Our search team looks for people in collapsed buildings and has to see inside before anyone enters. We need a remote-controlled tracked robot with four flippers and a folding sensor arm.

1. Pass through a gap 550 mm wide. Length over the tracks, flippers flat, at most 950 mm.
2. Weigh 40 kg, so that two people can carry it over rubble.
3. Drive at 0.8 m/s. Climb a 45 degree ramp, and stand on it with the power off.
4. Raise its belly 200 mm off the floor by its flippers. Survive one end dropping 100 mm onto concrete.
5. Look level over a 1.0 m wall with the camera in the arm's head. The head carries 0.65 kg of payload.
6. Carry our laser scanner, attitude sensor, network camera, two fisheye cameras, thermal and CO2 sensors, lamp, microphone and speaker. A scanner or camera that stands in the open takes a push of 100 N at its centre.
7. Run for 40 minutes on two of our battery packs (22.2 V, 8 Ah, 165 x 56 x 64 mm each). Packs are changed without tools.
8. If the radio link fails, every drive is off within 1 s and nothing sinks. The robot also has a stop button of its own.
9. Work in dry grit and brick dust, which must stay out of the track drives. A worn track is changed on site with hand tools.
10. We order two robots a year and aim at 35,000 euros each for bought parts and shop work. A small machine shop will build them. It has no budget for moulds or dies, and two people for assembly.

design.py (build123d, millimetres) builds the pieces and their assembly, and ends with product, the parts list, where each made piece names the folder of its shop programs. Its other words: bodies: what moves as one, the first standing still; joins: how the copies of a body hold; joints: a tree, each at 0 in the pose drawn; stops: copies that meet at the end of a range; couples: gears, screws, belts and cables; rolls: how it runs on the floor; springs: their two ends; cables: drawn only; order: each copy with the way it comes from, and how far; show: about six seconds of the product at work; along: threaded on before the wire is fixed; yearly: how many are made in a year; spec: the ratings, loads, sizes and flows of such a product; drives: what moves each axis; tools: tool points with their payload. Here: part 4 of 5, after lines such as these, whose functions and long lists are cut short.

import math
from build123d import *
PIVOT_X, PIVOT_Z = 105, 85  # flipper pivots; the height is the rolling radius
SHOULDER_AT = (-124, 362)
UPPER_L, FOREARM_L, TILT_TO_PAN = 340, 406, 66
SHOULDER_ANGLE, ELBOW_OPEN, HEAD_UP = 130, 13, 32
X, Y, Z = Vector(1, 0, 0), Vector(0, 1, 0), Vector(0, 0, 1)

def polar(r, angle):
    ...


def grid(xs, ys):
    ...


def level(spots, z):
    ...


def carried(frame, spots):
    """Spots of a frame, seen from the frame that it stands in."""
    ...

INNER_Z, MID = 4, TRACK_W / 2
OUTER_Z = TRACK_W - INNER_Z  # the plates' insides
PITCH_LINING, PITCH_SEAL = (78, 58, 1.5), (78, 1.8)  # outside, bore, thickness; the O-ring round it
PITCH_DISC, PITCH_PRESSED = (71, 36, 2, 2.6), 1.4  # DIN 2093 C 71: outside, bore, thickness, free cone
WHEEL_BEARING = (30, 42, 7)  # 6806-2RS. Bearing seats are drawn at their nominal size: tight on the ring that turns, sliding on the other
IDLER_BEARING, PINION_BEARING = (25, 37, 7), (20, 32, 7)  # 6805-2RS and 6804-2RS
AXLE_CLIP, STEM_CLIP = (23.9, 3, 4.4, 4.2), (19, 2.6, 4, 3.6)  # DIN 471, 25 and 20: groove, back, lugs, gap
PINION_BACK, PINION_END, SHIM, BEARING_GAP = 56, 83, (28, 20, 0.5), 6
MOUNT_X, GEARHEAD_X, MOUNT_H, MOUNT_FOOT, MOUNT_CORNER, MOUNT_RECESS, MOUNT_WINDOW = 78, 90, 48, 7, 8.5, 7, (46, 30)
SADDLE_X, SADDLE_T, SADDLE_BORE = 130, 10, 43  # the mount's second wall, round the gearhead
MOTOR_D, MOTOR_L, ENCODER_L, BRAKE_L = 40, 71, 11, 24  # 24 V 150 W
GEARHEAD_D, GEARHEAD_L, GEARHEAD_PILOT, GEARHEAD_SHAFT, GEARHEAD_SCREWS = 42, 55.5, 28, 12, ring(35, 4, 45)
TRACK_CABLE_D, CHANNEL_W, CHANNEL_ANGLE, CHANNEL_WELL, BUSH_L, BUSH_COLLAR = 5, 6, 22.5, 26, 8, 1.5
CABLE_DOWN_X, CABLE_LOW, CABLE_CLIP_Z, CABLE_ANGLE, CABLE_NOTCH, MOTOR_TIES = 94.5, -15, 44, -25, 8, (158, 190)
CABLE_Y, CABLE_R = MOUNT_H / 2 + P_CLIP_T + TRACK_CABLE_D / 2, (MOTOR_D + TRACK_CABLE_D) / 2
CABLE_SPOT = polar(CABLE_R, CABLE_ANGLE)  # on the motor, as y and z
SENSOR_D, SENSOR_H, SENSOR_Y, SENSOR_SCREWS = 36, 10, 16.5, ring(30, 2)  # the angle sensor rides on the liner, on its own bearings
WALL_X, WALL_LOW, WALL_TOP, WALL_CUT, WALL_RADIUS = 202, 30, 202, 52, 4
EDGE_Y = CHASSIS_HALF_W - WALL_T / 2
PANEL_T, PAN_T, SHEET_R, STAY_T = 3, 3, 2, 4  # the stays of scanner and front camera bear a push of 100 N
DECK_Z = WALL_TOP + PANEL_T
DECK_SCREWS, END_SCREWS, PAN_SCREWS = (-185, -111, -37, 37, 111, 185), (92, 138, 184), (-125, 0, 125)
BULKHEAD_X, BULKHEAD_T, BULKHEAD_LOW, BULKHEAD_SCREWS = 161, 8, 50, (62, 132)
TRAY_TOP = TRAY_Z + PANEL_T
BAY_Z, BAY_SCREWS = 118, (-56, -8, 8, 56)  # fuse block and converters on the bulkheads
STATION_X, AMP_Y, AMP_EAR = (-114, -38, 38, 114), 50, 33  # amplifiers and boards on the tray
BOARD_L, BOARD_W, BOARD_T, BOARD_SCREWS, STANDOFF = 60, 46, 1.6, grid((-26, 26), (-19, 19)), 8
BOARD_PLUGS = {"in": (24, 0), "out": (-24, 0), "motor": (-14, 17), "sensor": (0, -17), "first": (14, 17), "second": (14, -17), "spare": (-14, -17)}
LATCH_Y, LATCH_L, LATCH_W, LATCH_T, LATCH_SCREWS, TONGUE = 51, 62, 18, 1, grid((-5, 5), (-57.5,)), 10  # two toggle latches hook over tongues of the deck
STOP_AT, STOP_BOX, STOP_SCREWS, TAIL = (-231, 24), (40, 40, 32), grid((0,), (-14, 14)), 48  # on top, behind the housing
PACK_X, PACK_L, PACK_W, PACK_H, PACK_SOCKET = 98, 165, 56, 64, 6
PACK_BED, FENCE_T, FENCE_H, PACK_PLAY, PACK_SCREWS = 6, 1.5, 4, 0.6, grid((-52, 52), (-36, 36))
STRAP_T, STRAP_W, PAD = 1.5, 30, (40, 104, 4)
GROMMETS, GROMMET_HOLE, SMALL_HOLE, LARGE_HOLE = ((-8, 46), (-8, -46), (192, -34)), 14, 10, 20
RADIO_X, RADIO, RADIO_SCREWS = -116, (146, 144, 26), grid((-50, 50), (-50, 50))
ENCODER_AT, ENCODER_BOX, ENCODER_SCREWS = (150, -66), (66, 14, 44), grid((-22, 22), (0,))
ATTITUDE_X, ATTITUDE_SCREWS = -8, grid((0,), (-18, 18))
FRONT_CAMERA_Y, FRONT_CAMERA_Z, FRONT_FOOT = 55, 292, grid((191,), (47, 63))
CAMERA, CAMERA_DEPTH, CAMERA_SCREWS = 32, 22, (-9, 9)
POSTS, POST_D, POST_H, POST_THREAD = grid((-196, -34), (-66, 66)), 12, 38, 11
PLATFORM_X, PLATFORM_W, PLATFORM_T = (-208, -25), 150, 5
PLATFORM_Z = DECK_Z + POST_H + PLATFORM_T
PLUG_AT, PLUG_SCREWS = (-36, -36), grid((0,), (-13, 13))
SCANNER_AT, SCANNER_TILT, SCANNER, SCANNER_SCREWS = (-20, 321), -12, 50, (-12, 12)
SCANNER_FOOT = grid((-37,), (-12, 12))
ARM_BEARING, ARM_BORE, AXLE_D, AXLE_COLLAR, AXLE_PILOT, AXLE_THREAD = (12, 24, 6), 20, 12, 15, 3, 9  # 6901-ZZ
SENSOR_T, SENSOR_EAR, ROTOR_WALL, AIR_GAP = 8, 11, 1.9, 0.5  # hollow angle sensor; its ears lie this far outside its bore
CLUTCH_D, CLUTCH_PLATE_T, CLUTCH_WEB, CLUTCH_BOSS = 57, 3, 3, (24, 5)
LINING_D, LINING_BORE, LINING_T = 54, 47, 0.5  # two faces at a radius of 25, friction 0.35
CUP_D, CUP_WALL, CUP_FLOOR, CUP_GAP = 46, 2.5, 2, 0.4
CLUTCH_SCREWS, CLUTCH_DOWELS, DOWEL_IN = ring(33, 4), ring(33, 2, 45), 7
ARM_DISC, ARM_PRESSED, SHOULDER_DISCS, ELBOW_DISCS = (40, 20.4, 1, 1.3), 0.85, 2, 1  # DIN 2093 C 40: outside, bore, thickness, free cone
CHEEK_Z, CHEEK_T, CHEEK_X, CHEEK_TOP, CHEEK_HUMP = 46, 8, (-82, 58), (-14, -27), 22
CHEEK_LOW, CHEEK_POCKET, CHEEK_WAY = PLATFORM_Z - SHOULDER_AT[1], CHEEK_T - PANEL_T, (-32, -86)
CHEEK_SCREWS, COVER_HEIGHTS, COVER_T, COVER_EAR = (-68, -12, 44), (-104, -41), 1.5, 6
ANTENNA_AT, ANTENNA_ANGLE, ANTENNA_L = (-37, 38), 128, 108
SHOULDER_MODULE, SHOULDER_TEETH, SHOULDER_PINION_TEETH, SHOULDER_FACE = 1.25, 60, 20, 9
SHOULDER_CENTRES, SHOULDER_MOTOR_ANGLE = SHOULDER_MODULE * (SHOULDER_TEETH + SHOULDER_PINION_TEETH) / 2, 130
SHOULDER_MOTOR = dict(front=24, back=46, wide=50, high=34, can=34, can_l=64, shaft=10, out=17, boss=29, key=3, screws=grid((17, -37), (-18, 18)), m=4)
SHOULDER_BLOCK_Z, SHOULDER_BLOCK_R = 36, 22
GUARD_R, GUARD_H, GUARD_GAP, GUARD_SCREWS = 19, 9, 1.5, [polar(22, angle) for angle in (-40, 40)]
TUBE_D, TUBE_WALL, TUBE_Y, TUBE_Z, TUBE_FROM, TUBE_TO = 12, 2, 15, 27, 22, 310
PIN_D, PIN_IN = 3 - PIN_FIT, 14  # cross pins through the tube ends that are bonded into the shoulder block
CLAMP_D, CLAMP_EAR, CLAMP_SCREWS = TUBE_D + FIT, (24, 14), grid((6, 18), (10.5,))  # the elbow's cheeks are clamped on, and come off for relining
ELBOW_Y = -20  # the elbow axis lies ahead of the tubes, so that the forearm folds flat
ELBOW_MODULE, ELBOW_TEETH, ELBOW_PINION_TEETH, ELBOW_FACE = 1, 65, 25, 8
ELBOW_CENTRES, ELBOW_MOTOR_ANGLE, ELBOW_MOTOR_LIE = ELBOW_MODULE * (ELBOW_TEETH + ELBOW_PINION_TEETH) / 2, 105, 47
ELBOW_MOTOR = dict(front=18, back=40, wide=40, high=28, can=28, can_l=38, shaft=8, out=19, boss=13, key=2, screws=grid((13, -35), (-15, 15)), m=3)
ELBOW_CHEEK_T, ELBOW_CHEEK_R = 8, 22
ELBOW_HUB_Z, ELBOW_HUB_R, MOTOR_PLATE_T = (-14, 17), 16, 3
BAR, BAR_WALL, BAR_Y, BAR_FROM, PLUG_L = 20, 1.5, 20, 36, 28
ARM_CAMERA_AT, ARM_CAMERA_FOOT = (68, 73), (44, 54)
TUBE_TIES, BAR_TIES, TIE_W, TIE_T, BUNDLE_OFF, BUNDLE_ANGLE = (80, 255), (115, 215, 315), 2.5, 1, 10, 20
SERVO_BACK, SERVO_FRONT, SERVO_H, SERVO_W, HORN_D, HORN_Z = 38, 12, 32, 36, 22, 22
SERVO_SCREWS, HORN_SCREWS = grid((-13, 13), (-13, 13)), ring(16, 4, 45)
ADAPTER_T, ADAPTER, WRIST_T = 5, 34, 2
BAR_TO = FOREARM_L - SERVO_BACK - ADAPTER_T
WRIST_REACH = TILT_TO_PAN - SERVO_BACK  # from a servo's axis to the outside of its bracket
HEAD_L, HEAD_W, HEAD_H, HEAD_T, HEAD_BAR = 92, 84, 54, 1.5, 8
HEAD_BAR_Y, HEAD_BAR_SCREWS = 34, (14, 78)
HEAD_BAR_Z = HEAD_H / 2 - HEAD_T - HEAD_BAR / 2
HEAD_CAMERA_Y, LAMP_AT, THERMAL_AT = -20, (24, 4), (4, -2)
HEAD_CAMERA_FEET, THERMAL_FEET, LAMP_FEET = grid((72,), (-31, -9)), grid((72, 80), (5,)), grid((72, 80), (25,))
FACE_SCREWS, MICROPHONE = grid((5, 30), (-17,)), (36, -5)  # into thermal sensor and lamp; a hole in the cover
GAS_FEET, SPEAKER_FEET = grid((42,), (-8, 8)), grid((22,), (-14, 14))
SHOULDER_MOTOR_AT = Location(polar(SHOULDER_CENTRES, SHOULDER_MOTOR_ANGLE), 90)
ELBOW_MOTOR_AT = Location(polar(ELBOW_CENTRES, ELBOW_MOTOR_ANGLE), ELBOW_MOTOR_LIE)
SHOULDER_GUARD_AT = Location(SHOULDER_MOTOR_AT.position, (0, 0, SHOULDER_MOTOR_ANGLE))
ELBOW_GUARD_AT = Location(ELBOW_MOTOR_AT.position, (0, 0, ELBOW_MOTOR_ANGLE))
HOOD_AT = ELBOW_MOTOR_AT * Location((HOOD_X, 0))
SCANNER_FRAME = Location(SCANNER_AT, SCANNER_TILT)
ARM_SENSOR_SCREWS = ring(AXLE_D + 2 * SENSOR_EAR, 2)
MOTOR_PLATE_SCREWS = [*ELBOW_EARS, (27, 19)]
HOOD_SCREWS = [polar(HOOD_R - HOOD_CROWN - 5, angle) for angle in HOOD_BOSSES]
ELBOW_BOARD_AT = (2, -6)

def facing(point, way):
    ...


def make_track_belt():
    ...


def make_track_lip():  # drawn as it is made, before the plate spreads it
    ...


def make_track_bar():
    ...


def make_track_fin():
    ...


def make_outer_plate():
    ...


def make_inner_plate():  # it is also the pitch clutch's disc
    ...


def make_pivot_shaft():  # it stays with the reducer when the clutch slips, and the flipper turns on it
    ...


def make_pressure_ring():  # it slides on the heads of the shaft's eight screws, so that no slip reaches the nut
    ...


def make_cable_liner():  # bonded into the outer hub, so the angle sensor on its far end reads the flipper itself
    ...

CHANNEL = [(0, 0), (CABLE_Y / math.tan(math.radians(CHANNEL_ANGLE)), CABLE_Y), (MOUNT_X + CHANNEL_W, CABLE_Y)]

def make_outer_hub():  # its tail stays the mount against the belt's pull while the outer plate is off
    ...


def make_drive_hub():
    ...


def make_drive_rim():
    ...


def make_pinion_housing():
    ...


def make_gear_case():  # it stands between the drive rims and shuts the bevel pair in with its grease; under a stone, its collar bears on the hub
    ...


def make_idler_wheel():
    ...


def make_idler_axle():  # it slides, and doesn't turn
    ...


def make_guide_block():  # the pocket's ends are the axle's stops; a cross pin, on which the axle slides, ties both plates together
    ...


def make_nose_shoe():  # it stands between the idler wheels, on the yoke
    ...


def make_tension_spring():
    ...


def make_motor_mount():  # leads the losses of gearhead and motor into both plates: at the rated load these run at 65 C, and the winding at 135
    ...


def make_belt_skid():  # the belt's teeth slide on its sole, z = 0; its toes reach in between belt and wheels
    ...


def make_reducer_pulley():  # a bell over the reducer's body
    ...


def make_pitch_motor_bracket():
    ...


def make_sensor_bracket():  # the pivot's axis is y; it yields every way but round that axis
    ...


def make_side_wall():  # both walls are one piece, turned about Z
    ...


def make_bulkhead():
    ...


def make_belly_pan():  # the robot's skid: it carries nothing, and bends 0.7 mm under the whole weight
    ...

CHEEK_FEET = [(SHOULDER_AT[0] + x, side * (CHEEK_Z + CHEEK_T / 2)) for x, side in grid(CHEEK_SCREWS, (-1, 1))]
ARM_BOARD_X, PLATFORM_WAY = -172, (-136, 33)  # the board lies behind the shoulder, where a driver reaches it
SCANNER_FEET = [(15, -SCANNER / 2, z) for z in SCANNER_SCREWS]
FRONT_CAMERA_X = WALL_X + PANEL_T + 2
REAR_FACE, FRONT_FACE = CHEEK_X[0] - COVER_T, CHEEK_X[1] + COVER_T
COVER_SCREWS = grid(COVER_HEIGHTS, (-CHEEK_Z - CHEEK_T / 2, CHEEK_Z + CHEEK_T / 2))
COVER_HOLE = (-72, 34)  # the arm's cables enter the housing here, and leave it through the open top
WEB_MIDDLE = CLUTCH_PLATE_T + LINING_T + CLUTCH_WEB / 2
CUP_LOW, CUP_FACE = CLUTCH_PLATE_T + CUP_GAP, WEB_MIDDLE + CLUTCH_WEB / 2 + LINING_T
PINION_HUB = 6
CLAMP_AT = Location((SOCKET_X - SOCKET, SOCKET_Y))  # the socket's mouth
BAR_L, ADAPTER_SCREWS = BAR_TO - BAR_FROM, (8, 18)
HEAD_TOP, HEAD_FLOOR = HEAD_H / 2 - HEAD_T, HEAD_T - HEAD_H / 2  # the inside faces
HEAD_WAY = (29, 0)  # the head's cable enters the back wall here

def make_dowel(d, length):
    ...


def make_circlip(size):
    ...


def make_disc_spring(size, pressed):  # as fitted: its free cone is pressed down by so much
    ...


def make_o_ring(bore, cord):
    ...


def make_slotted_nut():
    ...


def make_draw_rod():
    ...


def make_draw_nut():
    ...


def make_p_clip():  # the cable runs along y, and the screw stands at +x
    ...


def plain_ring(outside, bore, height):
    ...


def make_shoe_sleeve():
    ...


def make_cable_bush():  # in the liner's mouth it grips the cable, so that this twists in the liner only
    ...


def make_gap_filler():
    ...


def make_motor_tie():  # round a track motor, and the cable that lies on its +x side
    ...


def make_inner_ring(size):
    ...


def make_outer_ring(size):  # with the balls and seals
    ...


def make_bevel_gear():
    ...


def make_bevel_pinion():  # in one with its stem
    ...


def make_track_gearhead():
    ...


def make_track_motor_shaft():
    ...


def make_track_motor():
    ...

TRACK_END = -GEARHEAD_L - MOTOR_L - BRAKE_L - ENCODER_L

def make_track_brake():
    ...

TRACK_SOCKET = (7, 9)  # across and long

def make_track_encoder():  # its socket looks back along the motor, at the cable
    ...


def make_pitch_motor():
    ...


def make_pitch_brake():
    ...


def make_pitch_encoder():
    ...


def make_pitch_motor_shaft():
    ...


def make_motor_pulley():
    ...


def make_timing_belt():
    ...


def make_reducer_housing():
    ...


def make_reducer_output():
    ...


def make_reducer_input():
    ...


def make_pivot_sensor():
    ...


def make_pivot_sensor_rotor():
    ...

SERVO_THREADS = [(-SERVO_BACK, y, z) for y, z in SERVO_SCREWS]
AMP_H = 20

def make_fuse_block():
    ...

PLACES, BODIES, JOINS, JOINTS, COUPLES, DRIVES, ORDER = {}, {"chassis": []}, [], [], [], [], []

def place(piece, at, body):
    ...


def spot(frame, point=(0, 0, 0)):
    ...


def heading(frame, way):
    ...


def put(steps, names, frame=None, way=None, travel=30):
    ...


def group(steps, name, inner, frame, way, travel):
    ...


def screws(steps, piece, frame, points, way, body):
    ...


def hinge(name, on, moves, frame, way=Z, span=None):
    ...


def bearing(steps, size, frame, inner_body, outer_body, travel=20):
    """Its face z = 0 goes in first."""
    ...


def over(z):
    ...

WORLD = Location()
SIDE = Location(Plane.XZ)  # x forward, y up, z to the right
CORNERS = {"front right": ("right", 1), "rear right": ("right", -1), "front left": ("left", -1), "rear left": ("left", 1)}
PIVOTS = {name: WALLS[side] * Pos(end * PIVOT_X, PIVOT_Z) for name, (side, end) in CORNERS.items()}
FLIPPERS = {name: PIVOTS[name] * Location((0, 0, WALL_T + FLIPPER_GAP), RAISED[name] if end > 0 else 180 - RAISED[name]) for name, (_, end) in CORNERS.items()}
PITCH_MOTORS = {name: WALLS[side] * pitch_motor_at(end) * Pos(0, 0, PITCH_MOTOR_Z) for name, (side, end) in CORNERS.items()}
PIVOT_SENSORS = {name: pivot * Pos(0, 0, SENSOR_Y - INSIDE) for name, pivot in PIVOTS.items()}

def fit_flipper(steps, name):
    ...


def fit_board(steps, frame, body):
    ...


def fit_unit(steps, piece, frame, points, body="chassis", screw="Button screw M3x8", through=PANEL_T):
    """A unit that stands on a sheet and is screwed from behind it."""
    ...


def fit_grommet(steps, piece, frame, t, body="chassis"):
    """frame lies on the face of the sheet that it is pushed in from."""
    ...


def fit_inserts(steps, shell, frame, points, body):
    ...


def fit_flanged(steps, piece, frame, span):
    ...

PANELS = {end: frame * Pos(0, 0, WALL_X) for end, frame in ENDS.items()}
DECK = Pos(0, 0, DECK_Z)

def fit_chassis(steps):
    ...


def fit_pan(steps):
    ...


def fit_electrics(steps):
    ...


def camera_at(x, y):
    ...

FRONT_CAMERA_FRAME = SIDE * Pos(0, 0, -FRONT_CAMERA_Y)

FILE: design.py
def fit_deck(steps):
    deck, camera = [], []
    put(deck, place("Deck", Pos(0, 0, WALL_TOP), "chassis"))
    for x, y in GROMMETS:
        fit_grommet(deck, "Grommet", DECK * Pos(x, y), PANEL_T)
    fit_unit(deck, "Radio", DECK * Pos(RADIO_X, 0), RADIO_SCREWS)
    fit_unit(deck, "Video encoder", DECK * Pos(*ENCODER_AT), ENCODER_SCREWS)
    fit_unit(deck, "Attitude sensor", DECK * Pos(ATTITUDE_X, 0), ATTITUDE_SCREWS)
    tray, packs = [], DECK * Pos(PACK_X, 0)
    fit_inserts(tray, put(tray, place("Battery tray", packs, "chassis")), packs, level(PACK_SCREWS, 0), "chassis")
    group(deck, "battery tray", tray, WORLD, Z, 20)
    screws(deck, "Button screw M3x6", packs, level(PACK_SCREWS, -PANEL_T), -Z, "chassis")
    put(camera, place("Front camera bracket", FRONT_CAMERA_FRAME, "chassis"))
    fit_unit(camera, "Fisheye camera", FRONT_CAMERA_FRAME * camera_at(FRONT_CAMERA_X, FRONT_CAMERA_Z), grid(CAMERA_SCREWS, (0,)), through=STAY_T)
    group(deck, "front camera", camera, WORLD, Z, 30)
    screws(deck, "Button screw M3x6", WORLD, level(FRONT_FOOT, WALL_TOP), -Z, "chassis")
    put(deck, [place("Platform post", DECK * Pos(x, y), "chassis") for x, y in POSTS], WORLD, Z, 30)
    screws(deck, "Button screw M5x12", WORLD, level(POSTS, WALL_TOP), -Z, "chassis")
    group(steps, "deck", deck, WORLD, Z, 30)
    screws(steps, "Button screw M3x8", WORLD, level(grid(DECK_SCREWS, (-EDGE_Y, EDGE_Y)), DECK_Z), Z, "chassis")
    for side in (-1, 1):
        latch = PANELS["front"] * Pos(side * LATCH_Y, DECK_Z, PANEL_T)
        put(steps, [place("Latch base", latch, "chassis"), place("Latch lever", latch, "chassis")], latch, Z, 15)
        screws(steps, "Button screw M3x5", latch, level(LATCH_SCREWS, LATCH_T), Z, "chassis")


SHOULDER = SIDE * Pos(*SHOULDER_AT)
UPPER = SHOULDER * Rot(0, 0, SHOULDER_ANGLE)
ELBOW = UPPER * Pos(UPPER_L, ELBOW_Y)
FOREARM = ELBOW * Rot(0, 0, ELBOW_OPEN - 180)
TILT_SERVO = FOREARM * Pos(FOREARM_L, BAR_Y)
WRIST = TILT_SERVO * Rot(0, 0, HEAD_UP)
PAN = WRIST * Location((TILT_TO_PAN, 0, 0), (-90, 0, 0))
HEAD = PAN * Pos(WRIST_REACH, 0)
SHOULDER_MOTOR_FRAME = SHOULDER * SHOULDER_MOTOR_AT * Pos(0, 0, -CHEEK_Z - CHEEK_T)
ELBOW_MOTOR_FRAME = FOREARM * ELBOW_MOTOR_AT * over(ELBOW_HUB_Z[0])
ELBOW_BOARD = ELBOW * Pos(*ELBOW_BOARD_AT, TUBE_Z + ELBOW_CHEEK_T)
ANTENNA = SHOULDER * Location(Plane(origin=(REAR_FACE, *ANTENNA_AT), x_dir=Z, z_dir=-X))


def mesh_angle(toward, gear_turn, teeth, pinion_teeth):
    """How far a pinion that lies in the direction toward is turned, so that its teeth enter the gear's."""
    return toward + 180 + (toward - gear_turn) * teeth / pinion_teeth + 180 / pinion_teeth


def worm_motor(joint, frame, shaft_at, body):
    return [place(f"{joint} gearbox", frame, body), place(f"{joint} motor shaft", shaft_at, f"{joint.lower()} pinion"), place(f"{joint} motor", frame, body)]


def fit_sensor(steps, frame, body, axle, axle_at, axle_body):
    """The sensor, then the axle; the rotor is bonded on it against the right bearing, and takes up the end float."""
    rotor = place("Arm sensor rotor", frame, axle_body)
    put(steps, [place("Arm sensor", frame, body), rotor], frame, Z, 30)
    screws(steps, "Button screw M3x8", frame, level(ARM_SENSOR_SCREWS, 2), Z, body)
    JOINS.append([rotor, put(steps, place(axle, axle_at, axle_body), frame, -Z, 110), "glue"])


def fit_clutch(steps, frame, link, gear, face, discs, body):
    """The gear turns with the link until the clutch slips; the setter is turned against a torque gauge."""
    (*_, t, cone), floor, sealed = ARM_DISC, CUP_LOW + CUP_FLOOR, WEB_MIDDLE - CLUTCH_PLATE_T + LINING_T
    for x, y in CLUTCH_DOWELS:
        JOINS.append([put(steps, place("Dowel 5x12", frame * Pos(x, y, -DOWEL_IN), body), frame, Z, 15), link, "press"])
    plate = put(steps, place("Clutch plate", frame, body), frame, Z, 15)
    screws(steps, "Flat screw M3x8", frame, level(CLUTCH_SCREWS, CLUTCH_PLATE_T), Z, body)
    JOINS.append([put(steps, place("Clutch lining", frame * Pos(0, 0, CLUTCH_PLATE_T), body), frame, Z, 15), plate, "glue"])
    put(steps, place("Clutch seal", frame * Pos(0, 0, WEB_MIDDLE - sealed), body), frame, Z, 15)
    wheel = put(steps, place(gear, frame * Pos(0, 0, WEB_MIDDLE - face / 2), body), frame, Z, 20)
    lined = []
    cup = put(lined, place("Clutch cup", frame, body))
    JOINS.append([put(lined, place("Clutch lining", frame * Pos(0, 0, CUP_FACE - LINING_T), body), frame, -Z, 15), cup, "glue"])
    put(lined, place("Clutch seal", frame * Pos(0, 0, WEB_MIDDLE + sealed), body), frame, -Z, 15)
    group(steps, f"{gear.lower()} cup", lined, frame, Z, 20)
    for k in range(discs):
        put(steps, place("Disc spring", frame * Pos(0, 0, floor + k * t), body), frame, Z, 10)
    put(steps, place("Clutch setter", frame * Pos(0, 0, floor + discs * t + cone - ARM_PRESSED), body), frame, Z, 15)
    return wheel


def fit_guard(steps, frame, body):
    put(steps, place("Pinion guard", frame, body), frame, Z, 15)
    screws(steps, "Button screw M3x12", frame, level(GUARD_SCREWS, GUARD_H), Z, body)


def fit_horns(steps, frame, body):
    screws(steps, "Button screw M2.5x5", frame, level(HORN_SCREWS, HORN_Z + WRIST_T), Z, body)
    screws(steps, "Button screw M2.5x5", frame, level(HORN_SCREWS[::2], -HORN_Z - WRIST_T), -Z, body)


def forearm_steps():
    steps, body, (low, high) = [], "forearm", ELBOW_HUB_Z
    hub = put(steps, place("Elbow hub", FOREARM, body))
    spacer = put(steps, place("Elbow spacer", FOREARM * Pos(0, 0, low + ARM_BEARING[2]), body), FOREARM, Z, 35)
    JOINS.append([spacer, hub, "glue"])
    bearing(steps, 6901, FOREARM * Pos(0, 0, high - ARM_BEARING[2]), "upper arm", body)
    bearing(steps, 6901, FOREARM * over(low + ARM_BEARING[2]), "upper arm", body)
    plate = FOREARM * Pos(0, 0, low - MOTOR_PLATE_T)
    put(steps, place("Elbow motor plate", plate, body), FOREARM, -Z, 20)
    screws(steps, "Flat screw M3x8", plate, level(MOTOR_PLATE_SCREWS, 0), -Z, body)
    turn = mesh_angle(ELBOW_MOTOR_ANGLE, 180 - ELBOW_OPEN, ELBOW_TEETH, ELBOW_PINION_TEETH)
    shaft_at = FOREARM * Location(polar(ELBOW_CENTRES, ELBOW_MOTOR_ANGLE), turn) * over(low)
    motor = worm_motor("Elbow", ELBOW_MOTOR_FRAME, shaft_at, body)
    put(steps, motor, FOREARM, Z, 50)
    screws(steps, "Flat screw M3x8", plate, level(carried(ELBOW_MOTOR_AT, ELBOW_MOTOR["screws"]), 0), -Z, body)
    hood, hood_at = [], FOREARM * HOOD_AT
    fit_inserts(hood, put(hood, place("Elbow hood", hood_at, body)), hood_at, level(HOOD_SCREWS, low), body)
    group(steps, "hood", hood, FOREARM, Z, 50)
    screws(steps, "Flat screw M3x8", plate, level(carried(HOOD_AT, HOOD_SCREWS), 0), -Z, body)
    pinion_at = shaft_at * Pos(0, 0, TUBE_Z - WEB_MIDDLE - ELBOW_FACE / 2 + low)
    driver = put(steps, place("Elbow pinion", pinion_at, "elbow pinion"), FOREARM, -Z, 25)
    screws(steps, "Set screw M3x5", pinion_at, [(0, ELBOW_MOTOR["shaft"] / 2 + 5, ELBOW_FACE + PINION_HUB / 2)], Y, "elbow pinion")
    fit_guard(steps, FOREARM * ELBOW_GUARD_AT * over(low - MOTOR_PLATE_T), body)
    fit_sensor(steps, FOREARM * Location((0, 0, high), ELBOW_MOTOR_LIE), body, "Elbow axle", ELBOW, "upper arm")

    tube = put(steps, place("Forearm tube", FOREARM * Pos(BAR_FROM, BAR_Y), body), FOREARM, X, 40)
    JOINS.append([tube, hub, "glue"])
    camera = []
    put(camera, place("Arm camera bracket", FOREARM, body))
    fit_unit(camera, "Fisheye camera", FOREARM * camera_at(*ARM_CAMERA_AT), grid(CAMERA_SCREWS, (0,)), body)
    group(steps, "arm camera", camera, FOREARM, Y, 30)
    screws(steps, "Button screw M3x10", FOREARM, [(x, BAR_Y + BAR / 2 + PANEL_T, 0) for x in ARM_CAMERA_FOOT], Y, body)
    return steps, motor, driver, tube


def upper_arm_steps():
    steps, body = [], "upper arm"
    block = put(steps, place("Shoulder block", UPPER, body))
    spacer = put(steps, place("Shoulder spacer", UPPER * Pos(0, 0, ARM_BEARING[2] - SHOULDER_BLOCK_Z), body), UPPER, Z, 75)
    JOINS.append([spacer, block, "glue"])
    bearing(steps, 6901, UPPER * Pos(0, 0, SHOULDER_BLOCK_Z - ARM_BEARING[2]), "chassis", body)
    bearing(steps, 6901, UPPER * over(ARM_BEARING[2] - SHOULDER_BLOCK_Z), "chassis", body)
    tubes = {side: put(steps, place("Arm tube", UPPER * Pos(TUBE_FROM, TUBE_Y, side * TUBE_Z), body), UPPER, X, 40) for side in (-1, 1)}
    for side, tube in tubes.items():
        dowel = put(steps, place("Dowel 3x16", UPPER * facing((TUBE_FROM + PIN_IN, TUBE_Y, side * (TUBE_Z - 8)), Z * side), body), UPPER, Z * side, 20)
        JOINS.extend([[tube, block, "glue"], [dowel, block, "press"]])
    gear = fit_clutch(steps, UPPER * over(-SHOULDER_BLOCK_Z), block, "Shoulder gear", SHOULDER_FACE, SHOULDER_DISCS, body)
    fit_sensor(steps, UPPER * Location((0, 0, SHOULDER_BLOCK_Z), 90), body, "Shoulder axle", SHOULDER, "chassis")

    elbow, motor, driver, bar = forearm_steps()
    left = []
    cheeks = {-1: put(left, place("Left elbow cheek", ELBOW * Pos(0, 0, -TUBE_Z), body))}
    fixed = fit_clutch(left, ELBOW * Pos(0, 0, -TUBE_Z), cheeks[-1], "Elbow gear", ELBOW_FACE, ELBOW_DISCS, body)
    group(elbow, "left elbow cheek", left, ELBOW, -Z, 30)
    cheeks[1] = put(elbow, place("Right elbow cheek", ELBOW * Pos(0, 0, TUBE_Z), body), ELBOW, Z, 30)
    for side in (-1, 1):
        screws(elbow, "Button screw M5x12", ELBOW, [(0, 0, side * (TUBE_Z + ELBOW_CHEEK_T))], Z * side, body)
    fit_board(elbow, ELBOW_BOARD, body)
    group(steps, "forearm", elbow, UPPER, X, 40)
    for side, tube in tubes.items():
        screws(steps, "Cap screw M3x14", ELBOW, level(carried(CLAMP_AT, CLAMP_SCREWS), side * (TUBE_Z + ELBOW_CHEEK_T)), Z * side, body)
        JOINS.append([cheeks[side], tube, "clamp"])
    hinge("elbow", body, "forearm", FOREARM, Z, (-ELBOW_OPEN, 170 - ELBOW_OPEN))
    hinge("elbow pinion", "forearm", "elbow pinion", ELBOW_MOTOR_FRAME, -Z)
    COUPLES.append({"follows": "elbow pinion", "drive": "elbow", "ratio": ELBOW_TEETH / ELBOW_PINION_TEETH, "between": [driver, fixed]})
    DRIVES.append({"joint": "elbow", "by": motor[:2], "rated": 8.5, "peak": 14, "speed": 30, "brake": True})  # 3.5 N m x 2.6 x 0.95; it has no brake, its worm locks
    return steps, gear, tubes[1], bar


def wrist_steps():
    """Both servos and the head, on the adapter that plugs into the forearm."""
    steps, wrist, head = [], [], []
    adapter = put(steps, place("Wrist adapter", TILT_SERVO * Location((-SERVO_BACK, 0, 0), (0, -90, 0)), "forearm"))
    tilt = [place("Servo case", TILT_SERVO, "forearm"), place("Servo horns", WRIST, "wrist")]
    put(steps, tilt, TILT_SERVO, X, 20)
    screws(steps, "Cap screw M3x10", TILT_SERVO, [(x - ADAPTER_T, y, z) for x, y, z in SERVO_THREADS], -X, "forearm")
    put(wrist, place("Wrist bracket", WRIST * Rot(90, 0, 0), "wrist"))
    pan = [place("Servo case", PAN, "wrist"), place("Servo horns", PAN, "head")]
    put(wrist, pan, PAN, X, 20)
    screws(wrist, "Button screw M3x8", PAN, [(x - WRIST_T, y, z) for x, y, z in SERVO_THREADS], -X, "wrist")
    group(steps, "pan servo", wrist, WRIST, X, 50)
    fit_horns(steps, WRIST, "wrist")

    floor = HEAD * Pos(0, 0, HEAD_FLOOR)
    shell = put(head, place("Head chassis", HEAD * Rot(90, 0, 0), "head"))
    fit_grommet(head, "Small grommet", HEAD * facing((0, *HEAD_WAY), -X), HEAD_T, "head")
    nuts = [place("Clinch nut", HEAD * facing((HEAD_T, y, z), X), "head") for y, z in SERVO_SCREWS]
    put(head, nuts, HEAD, X, 10)
    JOINS.extend([nut, shell, "press"] for nut in nuts)
    put(head, place("Wrist bracket", PAN * Rot(90, 0, 0), "head"), HEAD, -X, 20)
    screws(head, "Button screw M3x6", HEAD, [(-WRIST_T, y, z) for y, z in SERVO_SCREWS], -X, "head")
    for piece, feet in (("Network camera", HEAD_CAMERA_FEET), ("Thermal sensor", THERMAL_FEET), ("Lamp", LAMP_FEET), ("Speaker", SPEAKER_FEET)):
        head.append({"put": [place(piece, floor, "head")], "path": [heading(HEAD, X * -4), heading(HEAD, Z * 60)]})
        screws(head, "Button screw M3x6", floor, level(feet, -HEAD_T), -Z, "head")
    screws(head, "Button screw M3x6", HEAD, [(HEAD_L, y, z) for y, z in FACE_SCREWS], X, "head")
    fit_unit(head, "Gas sensor", floor * over(-HEAD_T), GAS_FEET, "head", "Button screw M3x6", HEAD_T)
    put(head, [place("Head bar", HEAD * Pos(0, side * HEAD_BAR_Y, HEAD_BAR_Z), "head") for side in (-1, 1)], HEAD, Z, 20)
    for x, way in ((0, -X), (HEAD_L, X)):
        screws(head, "Button screw M3x6", HEAD, [(x, side * HEAD_BAR_Y, HEAD_BAR_Z) for side in (-1, 1)], way, "head")
    put(head, place("Head cover", HEAD * Pos(HEAD_L / 2, 0) * Location(Plane.YZ), "head"), HEAD, Z, 60)
    screws(head, "Button screw M3x6", HEAD, level(grid(HEAD_BAR_SCREWS, (-HEAD_BAR_Y, HEAD_BAR_Y)), HEAD_H / 2), Z, "head")
    group(steps, "head", head, HEAD, X, 50)
    fit_horns(steps, PAN, "head")
    hinge("head tilt", "forearm", "wrist", WRIST, Z, (-90 - HEAD_UP, 90 - HEAD_UP))
    hinge("head pan", "wrist", "head", PAN, Z, (-90, 90))
    DRIVES.extend({"joint": joint, "by": servo, "rated": 2, "peak": 6, "speed": 60, "brake": True} for joint, servo in (("head tilt", tilt), ("head pan", pan)))
    return steps, adapter

def fit_arm(steps):
    arm, left = [], []
    hinge("shoulder", "chassis", "upper arm", SHOULDER, Z, (-SHOULDER_ANGLE, 150 - SHOULDER_ANGLE))
    hinge("shoulder pinion", "chassis", "shoulder pinion", SHOULDER_MOTOR_FRAME)
    platform = Pos(0, 0, PLATFORM_Z)
    put(arm, place("Platform", platform * Pos(0, 0, -PLATFORM_T), "chassis"))
    fit_board(arm, platform * Pos(ARM_BOARD_X, 0), "chassis")

    put(left, place("Left shoulder cheek", SHOULDER * Pos(0, 0, -CHEEK_Z), "chassis"))
    fit_grommet(left, "Grommet", SHOULDER * facing((*CHEEK_WAY, -CHEEK_Z - CHEEK_T), -Z), PANEL_T)
    turn = mesh_angle(SHOULDER_MOTOR_ANGLE, SHOULDER_ANGLE, SHOULDER_TEETH, SHOULDER_PINION_TEETH)
    shaft_at = SHOULDER * Location((*polar(SHOULDER_CENTRES, SHOULDER_MOTOR_ANGLE), -CHEEK_Z - CHEEK_T), turn)
    drive, motor = [], worm_motor("Shoulder", SHOULDER_MOTOR_FRAME, shaft_at, "chassis")
    put(drive, motor)
    pinion_at = shaft_at * over(CHEEK_T + SHOULDER_FACE)  # 1 mm clear of the block
    driver = put(drive, place("Shoulder pinion", pinion_at, "shoulder pinion"), SHOULDER, Z, 25)
    screws(drive, "Set screw M3x5", pinion_at, [(0, SHOULDER_MOTOR["shaft"] / 2 + 5, SHOULDER_FACE + PINION_HUB / 2)], Y, "shoulder pinion")
    group(left, "shoulder motor", drive, SHOULDER, -Z, 30)
    screws(left, "Flat screw M4x14", SHOULDER, level(carried(SHOULDER_MOTOR_AT, SHOULDER_MOTOR["screws"]), -CHEEK_Z), Z, "chassis")
    fit_guard(left, SHOULDER * SHOULDER_GUARD_AT * Pos(0, 0, -CHEEK_Z), "chassis")
    links, gear, tube, bar = upper_arm_steps()
    group(links, "left shoulder cheek", left, SHOULDER, -Z, 30)
    put(links, place("Right shoulder cheek", SHOULDER * Pos(0, 0, CHEEK_Z), "chassis"), SHOULDER, Z, 30)
    for side in (-1, 1):
        screws(links, "Button screw M5x12", SHOULDER, [(0, 0, side * (CHEEK_Z + CHEEK_T))], Z * side, "chassis")
    group(arm, "links", links, WORLD, Z, 130)
    screws(arm, "Cap screw M4x12", platform, level(CHEEK_FEET, -PLATFORM_T), -Z, "chassis")

    rear, front = [], []
    put(rear, place("Rear cover", SHOULDER, "chassis"))
    put(rear, place("Antenna", ANTENNA, "chassis"), ANTENNA, Z, 20)
    put(rear, place("Antenna nut", ANTENNA * over(-COVER_T), "chassis"), ANTENNA, -Z, 15)
    put(front, place("Front cover", SHOULDER, "chassis"))
    fit_grommet(front, "Large grommet", SHOULDER * facing((FRONT_FACE, *COVER_HOLE), X), COVER_T)
    for name, inner, x, way in (("rear cover", rear, REAR_FACE, -X), ("front cover", front, FRONT_FACE, X)):
        group(arm, name, inner, SHOULDER, way, 50)
        screws(arm, "Button screw M3x6", SHOULDER, [(x, y, z) for y, z in COVER_SCREWS], way, "chassis")
    fit_flanged(arm, "Arm plug", platform * Location(PLUG_AT, 90), 26)
    stop = platform * Pos(*STOP_AT)
    put(arm, [place("Stop box", stop, "chassis"), place("Stop button", stop * Pos(0, 0, STOP_BOX[2]), "chassis")], WORLD, -X, 40)
    screws(arm, "Button screw M3x10", stop, level(STOP_SCREWS, -PLATFORM_T), -Z, "chassis")

    scanner, at = [], SIDE * SCANNER_FRAME
    put(scanner, place("Scanner bracket", SIDE, "chassis"))
    put(scanner, [place("Scanner body", at, "chassis"), place("Scanner head", at, "chassis")], at, Y, 30)
    screws(scanner, "Button screw M3x10", at, [(x, y - STAY_T, z) for x, y, z in SCANNER_FEET], -Y, "chassis")
    group(arm, "scanner", scanner, WORLD, X, 80)
    screws(arm, "Button screw M3x8", platform, level(SCANNER_FOOT, -PLATFORM_T), -Z, "chassis")
    group(steps, "arm", arm, WORLD, Z, 80)
    screws(steps, "Button screw M5x12", WORLD, level(POSTS, PLATFORM_Z), Z, "chassis")
    COUPLES.append({"follows": "shoulder pinion", "drive": "shoulder", "ratio": -SHOULDER_TEETH / SHOULDER_PINION_TEETH, "between": [driver, gear]})
    DRIVES.append({"joint": "shoulder", "by": motor[:2], "rated": 22, "peak": 34, "speed": 24, "brake": True})  # 8 N m x 3 x 0.95; it has no brake, its worm locks

    wrist, adapter = wrist_steps()
    group(steps, "wrist", wrist, FOREARM, X, 30)
    JOINS.append([adapter, bar, "glue"])
    screws(steps, "Button screw M3x8", FOREARM, [(BAR_TO - x, BAR_Y + BAR / 2, 0) for x in ADAPTER_SCREWS], Y, "forearm")
    for piece, link, body, frames in (("Tube tie", tube, "upper arm", [UPPER * Location((x, TUBE_Y, TUBE_Z), (BUNDLE_ANGLE, 0, 0)) * Location(Plane.YZ) for x in TUBE_TIES]),
                                      ("Forearm tie", bar, "forearm", [FOREARM * Location((x, BAR_Y, 0), (0, -90, 0)) for x in BAR_TIES])):
        ties = [place(piece, frame, body) for frame in frames]
        steps.append({"put": ties, "in_place": "tied"})
        JOINS.extend([tie, link, "tie"] for tie in ties)


def fit_batteries(steps):
    at = DECK * Pos(PACK_X, 0)
    packs = [place("Battery pack", at * Pos(0, side * PACK_W / 2, PACK_BED), "chassis") for side in (-1, 1)]
    for pack in packs:
        put(steps, pack, WORLD, Z, 60)
    long, cross = place("Long strap", at, "chassis"), place("Cross strap", at * Rot(0, 0, 90), "chassis")
    steps.append({"put": [long], "in_place": "threaded"})
    pad = put(steps, place("Strap pad", at * Pos(0, 0, PACK_BED + PACK_H + STRAP_T), "chassis"), WORLD, Z, 20)
    steps.append({"put": [cross], "in_place": "threaded"})
    JOINS.extend([*([long, pack, "tie"] for pack in packs), [cross, "Battery tray-1", "tie"], [pad, cross, "sew"]])  # the straps close by hook and loop, and the pad comes sewn on


fit_chassis(ORDER)
for corner in CORNERS:
    fit_flipper(ORDER, corner)
fit_pan(ORDER)
fit_electrics(ORDER)
fit_deck(ORDER)
fit_arm(ORDER)
fit_batteries(ORDER)


# ---------------------------------------------------------------- wiring
# Rails:
#   24 V   two 22.2 V 8 Ah packs in parallel, each with its protection board -> 50 A breaker; 6 mm2 PTFE leads, minus to the minus bar.
#          It feeds the contactor's first pole, and the fuse holder beside the breaker, where every thinner lead begins:
#          the contactor's second pole (15 A), its coil (2 A), the 12 V converter (3 A) and the 5 V converter (2 A).
#   drive  24 V, 50 A: first pole -> fuse block -> each amplifier (10 A). A shunt regulator holds it under 26.5 V when the motors generate.
#   board  24 V, 10 A at most: second pole -> the fuse block's second bus -> tray boards with all eight brakes (3 A), shoulder board (3 A),
#          elbow board (2 A) and wrist servos (4 A). With the contactor open, no track or flipper motor can feed it.
#   stop   the coil's loop runs through the stop button, with one contact in its plus and one in its minus, and through the radio's relay,
#          which opens on the station's stop or after 0.5 s without commands. All twelve drives are then cut, ten brakes fall in, and two worms lock.
#   12 V   converter, 3 A: radio, and from it the video server, the three cameras and the lamp, 1.6 A in all. It stays on at a stop.
#   5 V    converter, 3 A: attitude sensor, and on through the video server to the scanner. Each board makes 5 V, 0.5 A for its own sensor.
# Loads:
#   4 track motors, 6 A, 13 A peak, with encoders and 0.25 A brakes: the outer amplifiers; 5 mm cable through the hollow pivot.
#          Its inner end has ferrules for screw terminals, so it is drawn in and out through the liner without being cut.
#   4 pitch motors, limited to 7 A, with encoders and 0.25 A brakes: the inner amplifiers; 4 mm cable.
#   8 brakes: each lies between the board rail and one half of a tray board's bridge, which lifts it and then holds it at half voltage.
#   4 pivot sensors: the tray boards, which also command two amplifiers each; 2.5 mm cables.
#   shoulder motor, 1.7 A, and shoulder sensor: the platform board, whose jumper is closed for a limit of 3 A.
#   elbow motor, 0.9 A, and elbow sensor: the elbow board, whose jumper is open for a limit of 1.5 A, which is 14 N m.
#   2 wrist servos with brakes, 0.5 A, 1.5 A stalled: their own supply and bus lead from the arm plug, past the elbow and along the forearm.
#   head camera: 12 V and network from the radio, through the arm plug; lamp, speaker, thermal and gas sensor hang on its ports.
#   arm and front camera: 12 V and video from the video server.
#   All boards and both servos hang on the radio's RS-485 bus.
CABLES = []
DARK, WHITE, RED = "black rubber", "white plastic", "#b02028 plastic"


def on(body, frame, *points):
    return [(body, Vector(spot(frame, point))) for point in points]


def fixed(*points):
    return on("chassis", WORLD, *points)


def cable(d, finish, stops, radius=0):
    """A cable from corner to corner; it bends at that radius, but at no less than 3.2 diameters, where there is room, and tighter elsewhere."""
    points = [point for _, point in stops]
    runs = [after - before for before, after in zip(points, points[1:])]
    ways = [run.normalized() for run in runs]
    halves = [0, *[math.tan(math.radians(a.get_angle(b)) / 2) for a, b in zip(ways, ways[1:])], 0]
    room = [(run.length - 0.5) / max(a + b, 0.001) for run, a, b in zip(runs, halves, halves[1:])]
    through = [(stops[0][0], points[0], ways[0])]
    for k in range(1, len(stops) - 1):
        reach = min(max(radius, 3.2 * d), room[k - 1], room[k]) * halves[k]
        through += [(stops[k][0], points[k] - ways[k - 1] * reach, ways[k - 1]), (stops[k][0], points[k] + ways[k] * reach, ways[k])]
    through.append((stops[-1][0], points[-1], ways[-1]))
    CABLES.append({"d": d, "finish": finish, "through": [[body, [round(v, 2) for v in point], [round(v, 4) for v in way]] for body, point, way in through]})


PLUG_TOP, LOFT, BOARD_TOP = TRAY_TOP + AMP_H, 188, STANDOFF + BOARD_T  # the cables lie at LOFT, under the deck
BAY_X = BULKHEAD_X + BULKHEAD_T


def plug(board, name, above=0):
    """A point on, or above, a plug of the board whose stand-offs stand on that frame."""
    return spot(board, (*BOARD_PLUGS[name], BOARD_TOP + above))


TRAY_BOARDS, ARM_BOARD = [Pos(x, 0, TRAY_TOP) for x in STATION_X], Pos(ARM_BOARD_X, 0, PLATFORM_Z)


def wire_corner(name):
    x, y = (math.copysign(1, v) for v in spot(PIVOTS[name])[:2])
    outer, inner, flipper, frame = x * STATION_X[3], x * STATION_X[2], f"{name} flipper", FLIPPERS[name]
    slot, mouth, channel, low = x * 76, x * PIVOT_X + 3 * y, OUTER_Z - CHANNEL_W / 2, MID + CABLE_LOW
    along = [(u, CABLE_SPOT[0], MID + CABLE_SPOT[1]) for u in (GEARHEAD_X + GEARHEAD_L + 3, GEARHEAD_X - TRACK_END - TRACK_SOCKET[1])]
    inside = [(-2, 0, -12), (0, 0, MID), (*CHANNEL[0], channel), (*CHANNEL[1], channel), (CABLE_DOWN_X, CABLE_Y, channel), (CABLE_DOWN_X, CABLE_Y, low), (SADDLE_X + 4, CABLE_Y, low), *along]
    cable(TRACK_CABLE_D, DARK, fixed((outer, y * AMP_Y, PLUG_TOP), (outer, y * AMP_Y, LOFT), (slot, y * 8, LOFT), (slot, y * 8, 135), (mouth, -y * 3, 110), (mouth, -y * 3, PIVOT_Z), (mouth, y * 30, PIVOT_Z))
          + on(flipper, frame, *inside))
    board = TRAY_BOARDS[(0, 1)[y > 0] if x < 0 else (3, 2)[y > 0]]
    cable(2.5, DARK, on("chassis", PIVOT_SENSORS[name], (0, SENSOR_D / 2 + 3, SENSOR_H / 2), (0, 40, SENSOR_H / 2))
          + fixed((slot, y * 20, 134), (slot, y * 20, LOFT - 6), plug(board, "sensor", 23), plug(board, "sensor")))
    motor_x, motor_y, motor_z = spot(PITCH_MOTORS[name], (0, 0, -MOTOR_L - BRAKE_L - ENCODER_L / 2))
    lane, up = x * 3, -y * (8 if motor_z < PIVOT_Z else 19)
    rise = [(lane, motor_y, motor_z), (lane, up, motor_z + (40 if motor_z < PIVOT_Z else 0)), (lane, up, LOFT)]
    cable(4, DARK, fixed((motor_x - x * 19, motor_y, motor_z), *rise, (inner, -y * AMP_Y, LOFT), (inner, -y * AMP_Y, PLUG_TOP)))
    for amp_x, amp_y, way in ((outer, y * AMP_Y, 0), (inner, -y * AMP_Y, 1)):
        fuse = math.copysign(5 + 10 * way + 20 * (x > 0), amp_y)
        cable(4, RED, fixed((BAY_X, fuse, BAY_Z + 17), (BAY_X, fuse, LOFT + 8), (amp_x + 19, amp_y, LOFT + 8), (amp_x + 19, amp_y, PLUG_TOP)))
        side = "first" if amp_y > 0 else "second"
        cable(2.5, WHITE, fixed(plug(board, side), plug(board, side, 22), (amp_x - 19, amp_y, LOFT - 7), (amp_x - 19, amp_y, PLUG_TOP)))
        cable(2, RED, fixed(plug(board, "motor"), plug(board, "motor", 21), (amp_x + 4, amp_y, LOFT - 8), (amp_x + 4, amp_y, PLUG_TOP)))  # joins that motor's cable, for its brake


def wire_supply():
    front, (hole_x, hole_y), back = PACK_X + PACK_L / 2 + PACK_SOCKET, GROMMETS[2], -WALL_X + 36
    for finish, shift, z in ((RED, 2.3, 265), (DARK, -2.3, 258)):
        cable(4, finish, fixed((front, 21, z), (front + 24, 21, z), (front + 24, -21, z), (front, -21, z)), 20)  # the packs in parallel
        leaves = [(front, hole_y + shift, z), (hole_x + 26, hole_y + shift, z), (hole_x + 20, hole_y + shift, 228), (hole_x, hole_y + shift, 214)]
        if finish == RED:
            cable(4, finish, fixed(*leaves, (hole_x, hole_y + shift, LOFT - 5), (hole_x - 22, hole_y + shift, LOFT - 5), (130, 28, LOFT - 5), (-140, 28, LOFT - 5), (back + 14, 28, 178), (back, 28, 178)))
        else:
            cable(4, finish, fixed(*leaves, (hole_x, hole_y + shift, 160), (BAY_X + 6, -45, 150), (BAY_X + 6, -45, BAY_Z + 17)))
    cable(4, RED, fixed((back, 40, 182), (back + 16, 40, 182), (-130, 33, 178), (140, 33, 178), (155, 40, 178), (WALL_X - 30, 40, 178)))  # breaker to contactor
    cable(4, RED, fixed((186, 45, 161), (186, 45, 152), (BAY_X + 8, 45, 144), (BAY_X + 8, 45, BAY_Z + 17)))  # contactor to fuses
    cable(3, RED, fixed((194, 36, 161), (194, 36, 148), (177, 33, 148), (177, 33, BAY_Z + 17)))  # its second pole to the second bus
    cable(3, RED, fixed((WALL_X - 16, -22, 168), (174, -22, 168), (174, -22, BAY_Z + 17)))  # shunt regulator
    cable(4, RED, fixed((-WALL_X + 10, 12, 178), (-WALL_X + 10, -8, 178)))  # breaker to fuse holder
    cable(4, DARK, fixed((-WALL_X + 18, -35, 176), (-148, -35, 176), (-130, -28, 178), (150, -28, 178), (150, 22, 178), (WALL_X - 30, 22, 178)))  # fuse holder to second pole and coil
    (x, y), radio = GROMMETS[0], RADIO_X + RADIO[0] / 2
    cable(3, WHITE, fixed((WALL_X - 30, 60, 186), (10, 60, 186), (x + 2, y - 2.5, 186), (x + 2, y - 2.5, 218), (-26, 36, 218), (radio, 36, 218)))  # the stop loop, to the radio's relay
    cable(2, DARK, fixed((186, 28, 161), (186, 28, 152), (BAY_X + 6, 20, 145), (BAY_X + 6, 20, BAY_Z + 17)))  # the coil's minus
    cable(3, DARK, fixed((BAY_X + 6, -10, BAY_Z + 17), (BAY_X + 6, -10, LOFT + 4), (-171, -16, LOFT + 4), (-171, -16, BAY_Z + 16)))  # the converters' minus
    cable(3, DARK, fixed((-180, -16, BAY_Z + 16), (-180, -16, 146), (-180, 16, 146), (-180, 16, BAY_Z + 16)))
    cable(3, RED, fixed((-190, -27, 164), (-190, -27, 152), (-176, 22, 151), (-176, 22, BAY_Z + 16)))  # fuse holder to converters
    cable(3, RED, fixed((-190, -50, 164), (-190, -50, 153), (-176, -42, 145), (-176, -42, BAY_Z + 16)))
    for y, (x, hole) in zip((-32, 32), GROMMETS[:2]):  # converters to the deck
        ends = [(x, hole, 222), (-26, hole, 222), (RADIO_X + RADIO[0] / 2, hole, 222)] if hole > 0 else [(x, hole - 2, 226), (x, -14, 238), (x, -14, DECK_Z + 12)]
        cable(3, DARK, fixed((-176, y + 8, BAY_Z + 16), (-176, y + 8, 152), (-158, y / 4, 160), (-158, y / 4, LOFT + 4), (x, hole - (0 if hole > 0 else 2), LOFT + 4), *ends))
    cable(3, RED, fixed((BAY_X, 0, BAY_Z + 17), (BAY_X, 0, LOFT - 8), plug(TRAY_BOARDS[-1], "in", 21), plug(TRAY_BOARDS[-1], "in")))
    for a, b in zip(TRAY_BOARDS, TRAY_BOARDS[1:]):  # supply and bus from board to board
        cable(3, DARK, fixed(plug(a, "in"), plug(a, "in", 20), plug(b, "out", 20), plug(b, "out")))
    cable(3, DARK, fixed(plug(TRAY_BOARDS[0], "out"), plug(TRAY_BOARDS[0], "out", 29), (GROMMETS[0][0] - 3, GROMMETS[0][1], LOFT), (GROMMETS[0][0] - 3, GROMMETS[0][1], 216), (RADIO_X + RADIO[0] / 2, 60, 216)))


def wire_deck():
    (x, y), (plug_x, plug_y), video = GROMMETS[1], PLUG_AT, ENCODER_AT[0] - ENCODER_BOX[0] / 2
    radio = RADIO_X + RADIO[0] / 2
    cable(4, RED, fixed((BAY_X, -45, BAY_Z + 17), (BAY_X, -45, LOFT), (x - 1, y + 2, LOFT - 2), (x - 1, y + 2, 214), (plug_x - 2, plug_y + 2, 234), (plug_x - 2, plug_y + 2, PLATFORM_Z)))
    cable(3, DARK, fixed((radio, -10, 222), (plug_x + 3.5, -10, 222), (plug_x + 3.5, plug_y + 1, 222), (plug_x + 3.5, plug_y + 1, PLATFORM_Z)))  # 12 V, bus and network for the arm, and the stop loop
    edge = -CHEEK_Z - CHEEK_T - 3
    cable(3, WHITE, fixed((STOP_AT[0] + 9, STOP_AT[1] - STOP_BOX[1] / 2, 256), (STOP_AT[0] + 9, edge, 256), (-200, edge, 250), (-76, edge, 250), (-54, edge, 264), (plug_x, edge, 264),
                          (plug_x, plug_y - 8.5, 264)))  # from the stop button, along the platform's edge
    cable(3, DARK, fixed((video, ENCODER_AT[1], 222), (0, ENCODER_AT[1], 222), (plug_x - 1, plug_y - 3, 222), (plug_x - 1, plug_y - 3, PLATFORM_Z)))  # the arm camera
    cable(2.5, WHITE, fixed((ATTITUDE_X + 10, -23, 210), (ATTITUDE_X + 10, -61.5, 210), (video, -61.5, 210)))  # 5 V, and the attitude sensor's data
    top = SIDE * SCANNER_FRAME
    for k in (0, 1):  # the scanner's supply and data; they lean outwards, clear of the lowered arm
        x, high, out = -14 + 10 * k, 66 - 12 * k, 48 - 7 * k
        cable(5, WHITE, on("chassis", top, (x, SCANNER / 2, 28), (x, SCANNER / 2 + 5, 28), (x, high, out), (x - 4, high, out + 31))
              + fixed((-24 + 8 * k, -60, 316), (12 + 12 * k, -70 + 4 * k, 250 + 8 * k), (56, -70 + 6 * k, 232 + 10 * k), (90, -68 + 6 * k, 234 + 10 * k), (video, -68 + 6 * k, 234 + 10 * k)), 60)
    cable(4, DARK, fixed((video, ENCODER_AT[1], 214), (80, ENCODER_AT[1], 214), (10, -64, 212), (-20, -56, 212), (RADIO_X + RADIO[0] / 2, -56, 212)), 40)
    cable(3, DARK, fixed((FRONT_CAMERA_X + 10, FRONT_CAMERA_Y - CAMERA / 2, FRONT_CAMERA_Z), (FRONT_CAMERA_X + 10, 28, FRONT_CAMERA_Z), (198, 28, 222), (200, ENCODER_AT[1], 222),
                         (video + ENCODER_BOX[0], ENCODER_AT[1], 222)))
    cable(2.5, DARK, on("chassis", ANTENNA, (0, 0, -8), (0, 0, -22)) + fixed((-160, PLATFORM_WAY[1] * -1, 275), (-160, PLATFORM_WAY[1] * -1, DECK_Z + RADIO[2])))


def from_elbow(name, above):
    return on("upper arm", WORLD, plug(ELBOW_BOARD, name), plug(ELBOW_BOARD, name, above))


def wire_arm():
    motor_x, motor_y, motor_z = spot(SHOULDER_MOTOR_FRAME, (-SHOULDER_MOTOR["back"] - SHOULDER_MOTOR["can_l"], 0, -SHOULDER_MOTOR["high"] / 2))
    way_z = SHOULDER_AT[1] + CHEEK_WAY[1]
    cable(4, DARK, fixed((motor_x, motor_y, motor_z), (motor_x, motor_y, way_z), (motor_x, 40, way_z), plug(ARM_BOARD, "motor", 18), plug(ARM_BOARD, "motor")))
    cable(2.5, WHITE, on("upper arm", UPPER, (-AXLE_D / 2 - 9, 0, SHOULDER_BLOCK_Z + 4), (-34, 0, SHOULDER_BLOCK_Z + 4)) + fixed((-80, -38, 312), plug(ARM_BOARD, "sensor", 38), plug(ARM_BOARD, "sensor")), 25)
    (plug_x, plug_y), hole_z = PLUG_AT, SHOULDER_AT[1] + COVER_HOLE[0]

    def from_plug(k):
        u, v = polar(3.2, 72 * k)
        return fixed((plug_x + u, plug_y + v, PLATFORM_Z + 26), (plug_x + u, plug_y + v, hole_z + u), (-86, plug_y + v, hole_z + u))

    cable(3, RED, from_plug(4) + fixed(plug(ARM_BOARD, "in", 32), plug(ARM_BOARD, "in")))
    bundle = []
    for k in range(4):  # a loop in the housing gives the shoulder its slack; then they are tied behind the right tube
        (u, v), wave = polar(2.2, 90 * k), 7 * (k - 1.5)
        y, z = (middle + off + shift for middle, off, shift in zip((TUBE_Y, TUBE_Z), polar(BUNDLE_OFF, BUNDLE_ANGLE), (u, v)))
        loop = on("chassis", SHOULDER, (6, -88 + u, 34 + v), (-42 - u, -90 - u, 32 + v), (-50 - u, -54, 30 + v), (-14 - u, -34 - u, 26 + v))
        low, high = ([(x - 16, y, z), (x + 16, y, z)] for x in TUBE_TIES)
        rise = [(10, 29 + u, 24 + v), (46, 29 + u, 26 + v), *low, (150, 34 + 3 * u, 38 + 2 * v), (200, 30 + wave, 40 + 2 * v), *high, (316 + wave / 2, 78 + wave, 54 + 2 * v), (366 + wave, 50 + wave / 2, 60)]
        bundle.append(from_plug(k) + loop + on("upper arm", UPPER, *rise))
    cable(3, RED, bundle[0] + from_elbow("in", 24)[::-1], 30)  # the elbow board's supply and bus
    camera_x, camera_y = ARM_CAMERA_AT[0] + 10, ARM_CAMERA_AT[1]
    cable(3, DARK, bundle[2] + on("upper arm", ELBOW, (4, 4, 82)) + on("forearm", FOREARM, (30, 40, 76), (camera_x, camera_y, 44), (camera_x, camera_y, CAMERA / 2)), 24)
    along = on("forearm", FOREARM, (58, BAR_Y - 4, 66), (92, BAR_Y - 2, BAR / 2 + 2), (BAR_TO - 34, BAR_Y - 2, BAR / 2 + 2))
    wrist = on("forearm", TILT_SERVO, (-56, 30, 19), (-28, 56, 6)) + on("wrist", PAN, (-42, -8, 66))
    head = on("head", HEAD, (-24, HEAD_WAY[0] + 6, 50), (-22, *HEAD_WAY), (18, *HEAD_WAY), (30, HEAD_CAMERA_Y, 0), (47, HEAD_CAMERA_Y, 0))
    cable(3, "#4a4038 plastic", bundle[3] + on("upper arm", ELBOW, (4, -2, 86)) + along + wrist + head, 18)
    can = -ELBOW_MOTOR["back"] - ELBOW_MOTOR["can_l"]
    under_hood = [(6, 24, 68), (6, 24, 8), (-42, 24, 8), (-52, 13, 9), (can - 12, 17, 13)]  # it crosses to the board where the upper arm never passes
    cable(3, RED, from_elbow("motor", 26) + on("forearm", FOREARM * ELBOW_MOTOR_AT, *under_hood, (can - 12, 0, 0), (can, 0, 0)), 14)
    sensor = FOREARM * Location((0, 0, ELBOW_HUB_Z[1] + SENSOR_T / 2), ELBOW_MOTOR_LIE)
    cable(2.5, WHITE, from_elbow("sensor", 20) + on("forearm", sensor, (34, 42, 42), (34, 42, 0), (0, 25, 0), (0, AXLE_D / 2 + 9, 0)), 12)
    run = bundle[1] + on("upper arm", ELBOW, (2, 8, 90)) + on("forearm", FOREARM, (58, BAR_Y + 4, 70), (92, BAR_Y + 2, BAR / 2 + 2.2), (BAR_TO - 34, BAR_Y + 2, BAR / 2 + 2.2))
    cable(3, DARK, run + on("forearm", TILT_SERVO, (-52, 34, 13), (-26, 40, 8), (-26, SERVO_H / 2, 8)), 18)  # the servos' supply and bus
    cable(3, WHITE, on("forearm", TILT_SERVO, (-26, SERVO_H / 2, -6), (-26, 74, -6)) + on("wrist", PAN, (-26, 12, 82), (-26, 12, SERVO_W / 2)), 20)  # from servo to servo, with slack for the whole tilt
    for x, y, z in ((67, THERMAL_AT[0] + 1, -2), (67, LAMP_AT[0] + 1, 4), (35, 0, -18)):  # from the camera's ports to thermal sensor, lamp and speaker
        cable(2, RED, on("head", HEAD, (54, HEAD_CAMERA_Y + 17, z), (54, y + 4, z), (x, y + 4, z)))
    lead_x = GAS_FEET[0][0] + 14
    cable(2, RED, on("head", HEAD, (lead_x, HEAD_CAMERA_Y + 17, -14), (lead_x, 8, -14), (lead_x, 8, -HEAD_H / 2)))


for corner in CORNERS:
    wire_corner(corner)
wire_supply()
wire_deck()
wire_arm()


def copies(piece, shape):
    return [at * shape for at in PLACES[piece]]


if __name__ == "__main__":
    assembly = Compound(children=[
        *copies("Side wall", make_side_wall()),  # Side wall
        *copies("Reducer housing", make_reducer_housing()),  # Reducer housing
        *copies("Reducer output", make_reducer_output()),  # Reducer output
        *copies("Reducer input", make_reducer_input()),  # Reducer input
        *copies("Reducer pulley", make_reducer_pulley()),  # Reducer pulley
        *copies("Pitch motor bracket", make_pitch_motor_bracket()),  # Pitch motor bracket
        *copies("Pitch motor", make_pitch_motor()),  # Pitch motor
        *copies("Pitch motor shaft", make_pitch_motor_shaft()),  # Pitch motor shaft
        *copies("Pitch brake", make_pitch_brake()),  # Pitch brake
        *copies("Pitch encoder", make_pitch_encoder()),  # Pitch encoder
        *copies("Motor pulley", make_motor_pulley()),  # Motor pulley
        *copies("Timing belt", make_timing_belt()),  # Timing belt
        *copies("Bulkhead", make_bulkhead()),  # Bulkhead
        *copies("Belly pan", make_belly_pan()),  # Belly pan
        *copies("Sensor bracket", make_sensor_bracket()),  # Sensor bracket
        *copies("Pivot sensor rotor", make_pivot_sensor_rotor()),  # Pivot sensor rotor
        *copies("Pivot sensor", make_pivot_sensor()),  # Pivot sensor
        *copies("Inner plate", make_inner_plate()),  # Inner plate
        *copies("Pivot shaft", make_pivot_shaft()),  # Pivot shaft
        *copies("Pitch lining", plain_ring(*PITCH_LINING)),  # Pitch lining
        *copies("Pitch seal", make_o_ring(*PITCH_SEAL)),  # Pitch seal
        *copies("Pressure ring", make_pressure_ring()),  # Pressure ring
        *copies("Pitch disc spring", make_disc_spring(PITCH_DISC, PITCH_PRESSED)),  # Pitch disc spring
        *copies("Slotted nut", make_slotted_nut()),  # Slotted nut
        *copies("Cable liner", make_cable_liner()),  # Cable liner
        *copies("Belt skid", make_belt_skid()),  # Belt skid
        *copies("Dowel 4x10", make_dowel(4, 10)),  # Dowel 4x10
        *copies("Dowel 4x16", make_dowel(4, 16)),  # Dowel 4x16
        *copies("Drive hub", make_drive_hub()),  # Drive hub
        *copies("Bearing 6806 inner ring", make_inner_ring(WHEEL_BEARING)),  # Bearing 6806 inner ring
        *copies("Bearing 6806 outer ring", make_outer_ring(WHEEL_BEARING)),  # Bearing 6806 outer ring
        *copies("Bevel gear", make_bevel_gear()),  # Bevel gear
        *copies("Drive rim", make_drive_rim()),  # Drive rim
        *copies("Motor mount", make_motor_mount()),  # Motor mount
        *copies("Track gearhead", make_track_gearhead()),  # Track gearhead
        *copies("Track motor shaft", make_track_motor_shaft()),  # Track motor shaft
        *copies("Track motor", make_track_motor()),  # Track motor
        *copies("Track brake", make_track_brake()),  # Track brake
        *copies("Track encoder", make_track_encoder()),  # Track encoder
        *copies("Gap filler", make_gap_filler()),  # Gap filler
        *copies("Bevel pinion", make_bevel_pinion()),  # Bevel pinion
        *copies("Pinion housing", make_pinion_housing()),  # Pinion housing
        *copies("Bearing 6804 inner ring", make_inner_ring(PINION_BEARING)),  # Bearing 6804 inner ring
        *copies("Bearing 6804 outer ring", make_outer_ring(PINION_BEARING)),  # Bearing 6804 outer ring
        *copies("Shim ring", plain_ring(*SHIM)),  # Shim ring
        *copies("Pinion circlip", make_circlip(STEM_CLIP)),  # Pinion circlip
        *copies("Gear case", make_gear_case()),  # Gear case
        *copies("P-clip", make_p_clip()),  # P-clip
        *copies("Motor tie", make_motor_tie()),  # Motor tie
        *copies("Outer hub", make_outer_hub()),  # Outer hub
        *copies("Idler axle", make_idler_axle()),  # Idler axle
        *copies("Idler wheel", make_idler_wheel()),  # Idler wheel
        *copies("Bearing 6805 inner ring", make_inner_ring(IDLER_BEARING)),  # Bearing 6805 inner ring
        *copies("Bearing 6805 outer ring", make_outer_ring(IDLER_BEARING)),  # Bearing 6805 outer ring
        *copies("Circlip", make_circlip(AXLE_CLIP)),  # Circlip
        *copies("Guide block", make_guide_block()),  # Guide block
        *copies("Dowel 4x35", make_dowel(4, 35)),  # Dowel 4x35
        *copies("Nose shoe", make_nose_shoe()),  # Nose shoe
        *copies("Shoe sleeve", make_shoe_sleeve()),  # Shoe sleeve
        *copies("Cable bush", make_cable_bush()),  # Cable bush
        *copies("Draw rod", make_draw_rod()),  # Draw rod
        *copies("Draw nut", make_draw_nut()),  # Draw nut
        *copies("Tension spring", make_tension_spring()),  # Tension spring
        *copies("Track belt", make_track_belt()),  # Track belt
        *copies("Track bar", make_track_bar()),  # Track bar
        *copies("Track fin", make_track_fin()),  # Track fin

        *copies("Track lip", make_track_lip()),  # Track lip
        *copies("Outer plate", make_outer_plate()),  # Outer plate
        *copies("Fuse block", make_fuse_block()),  # Fuse block
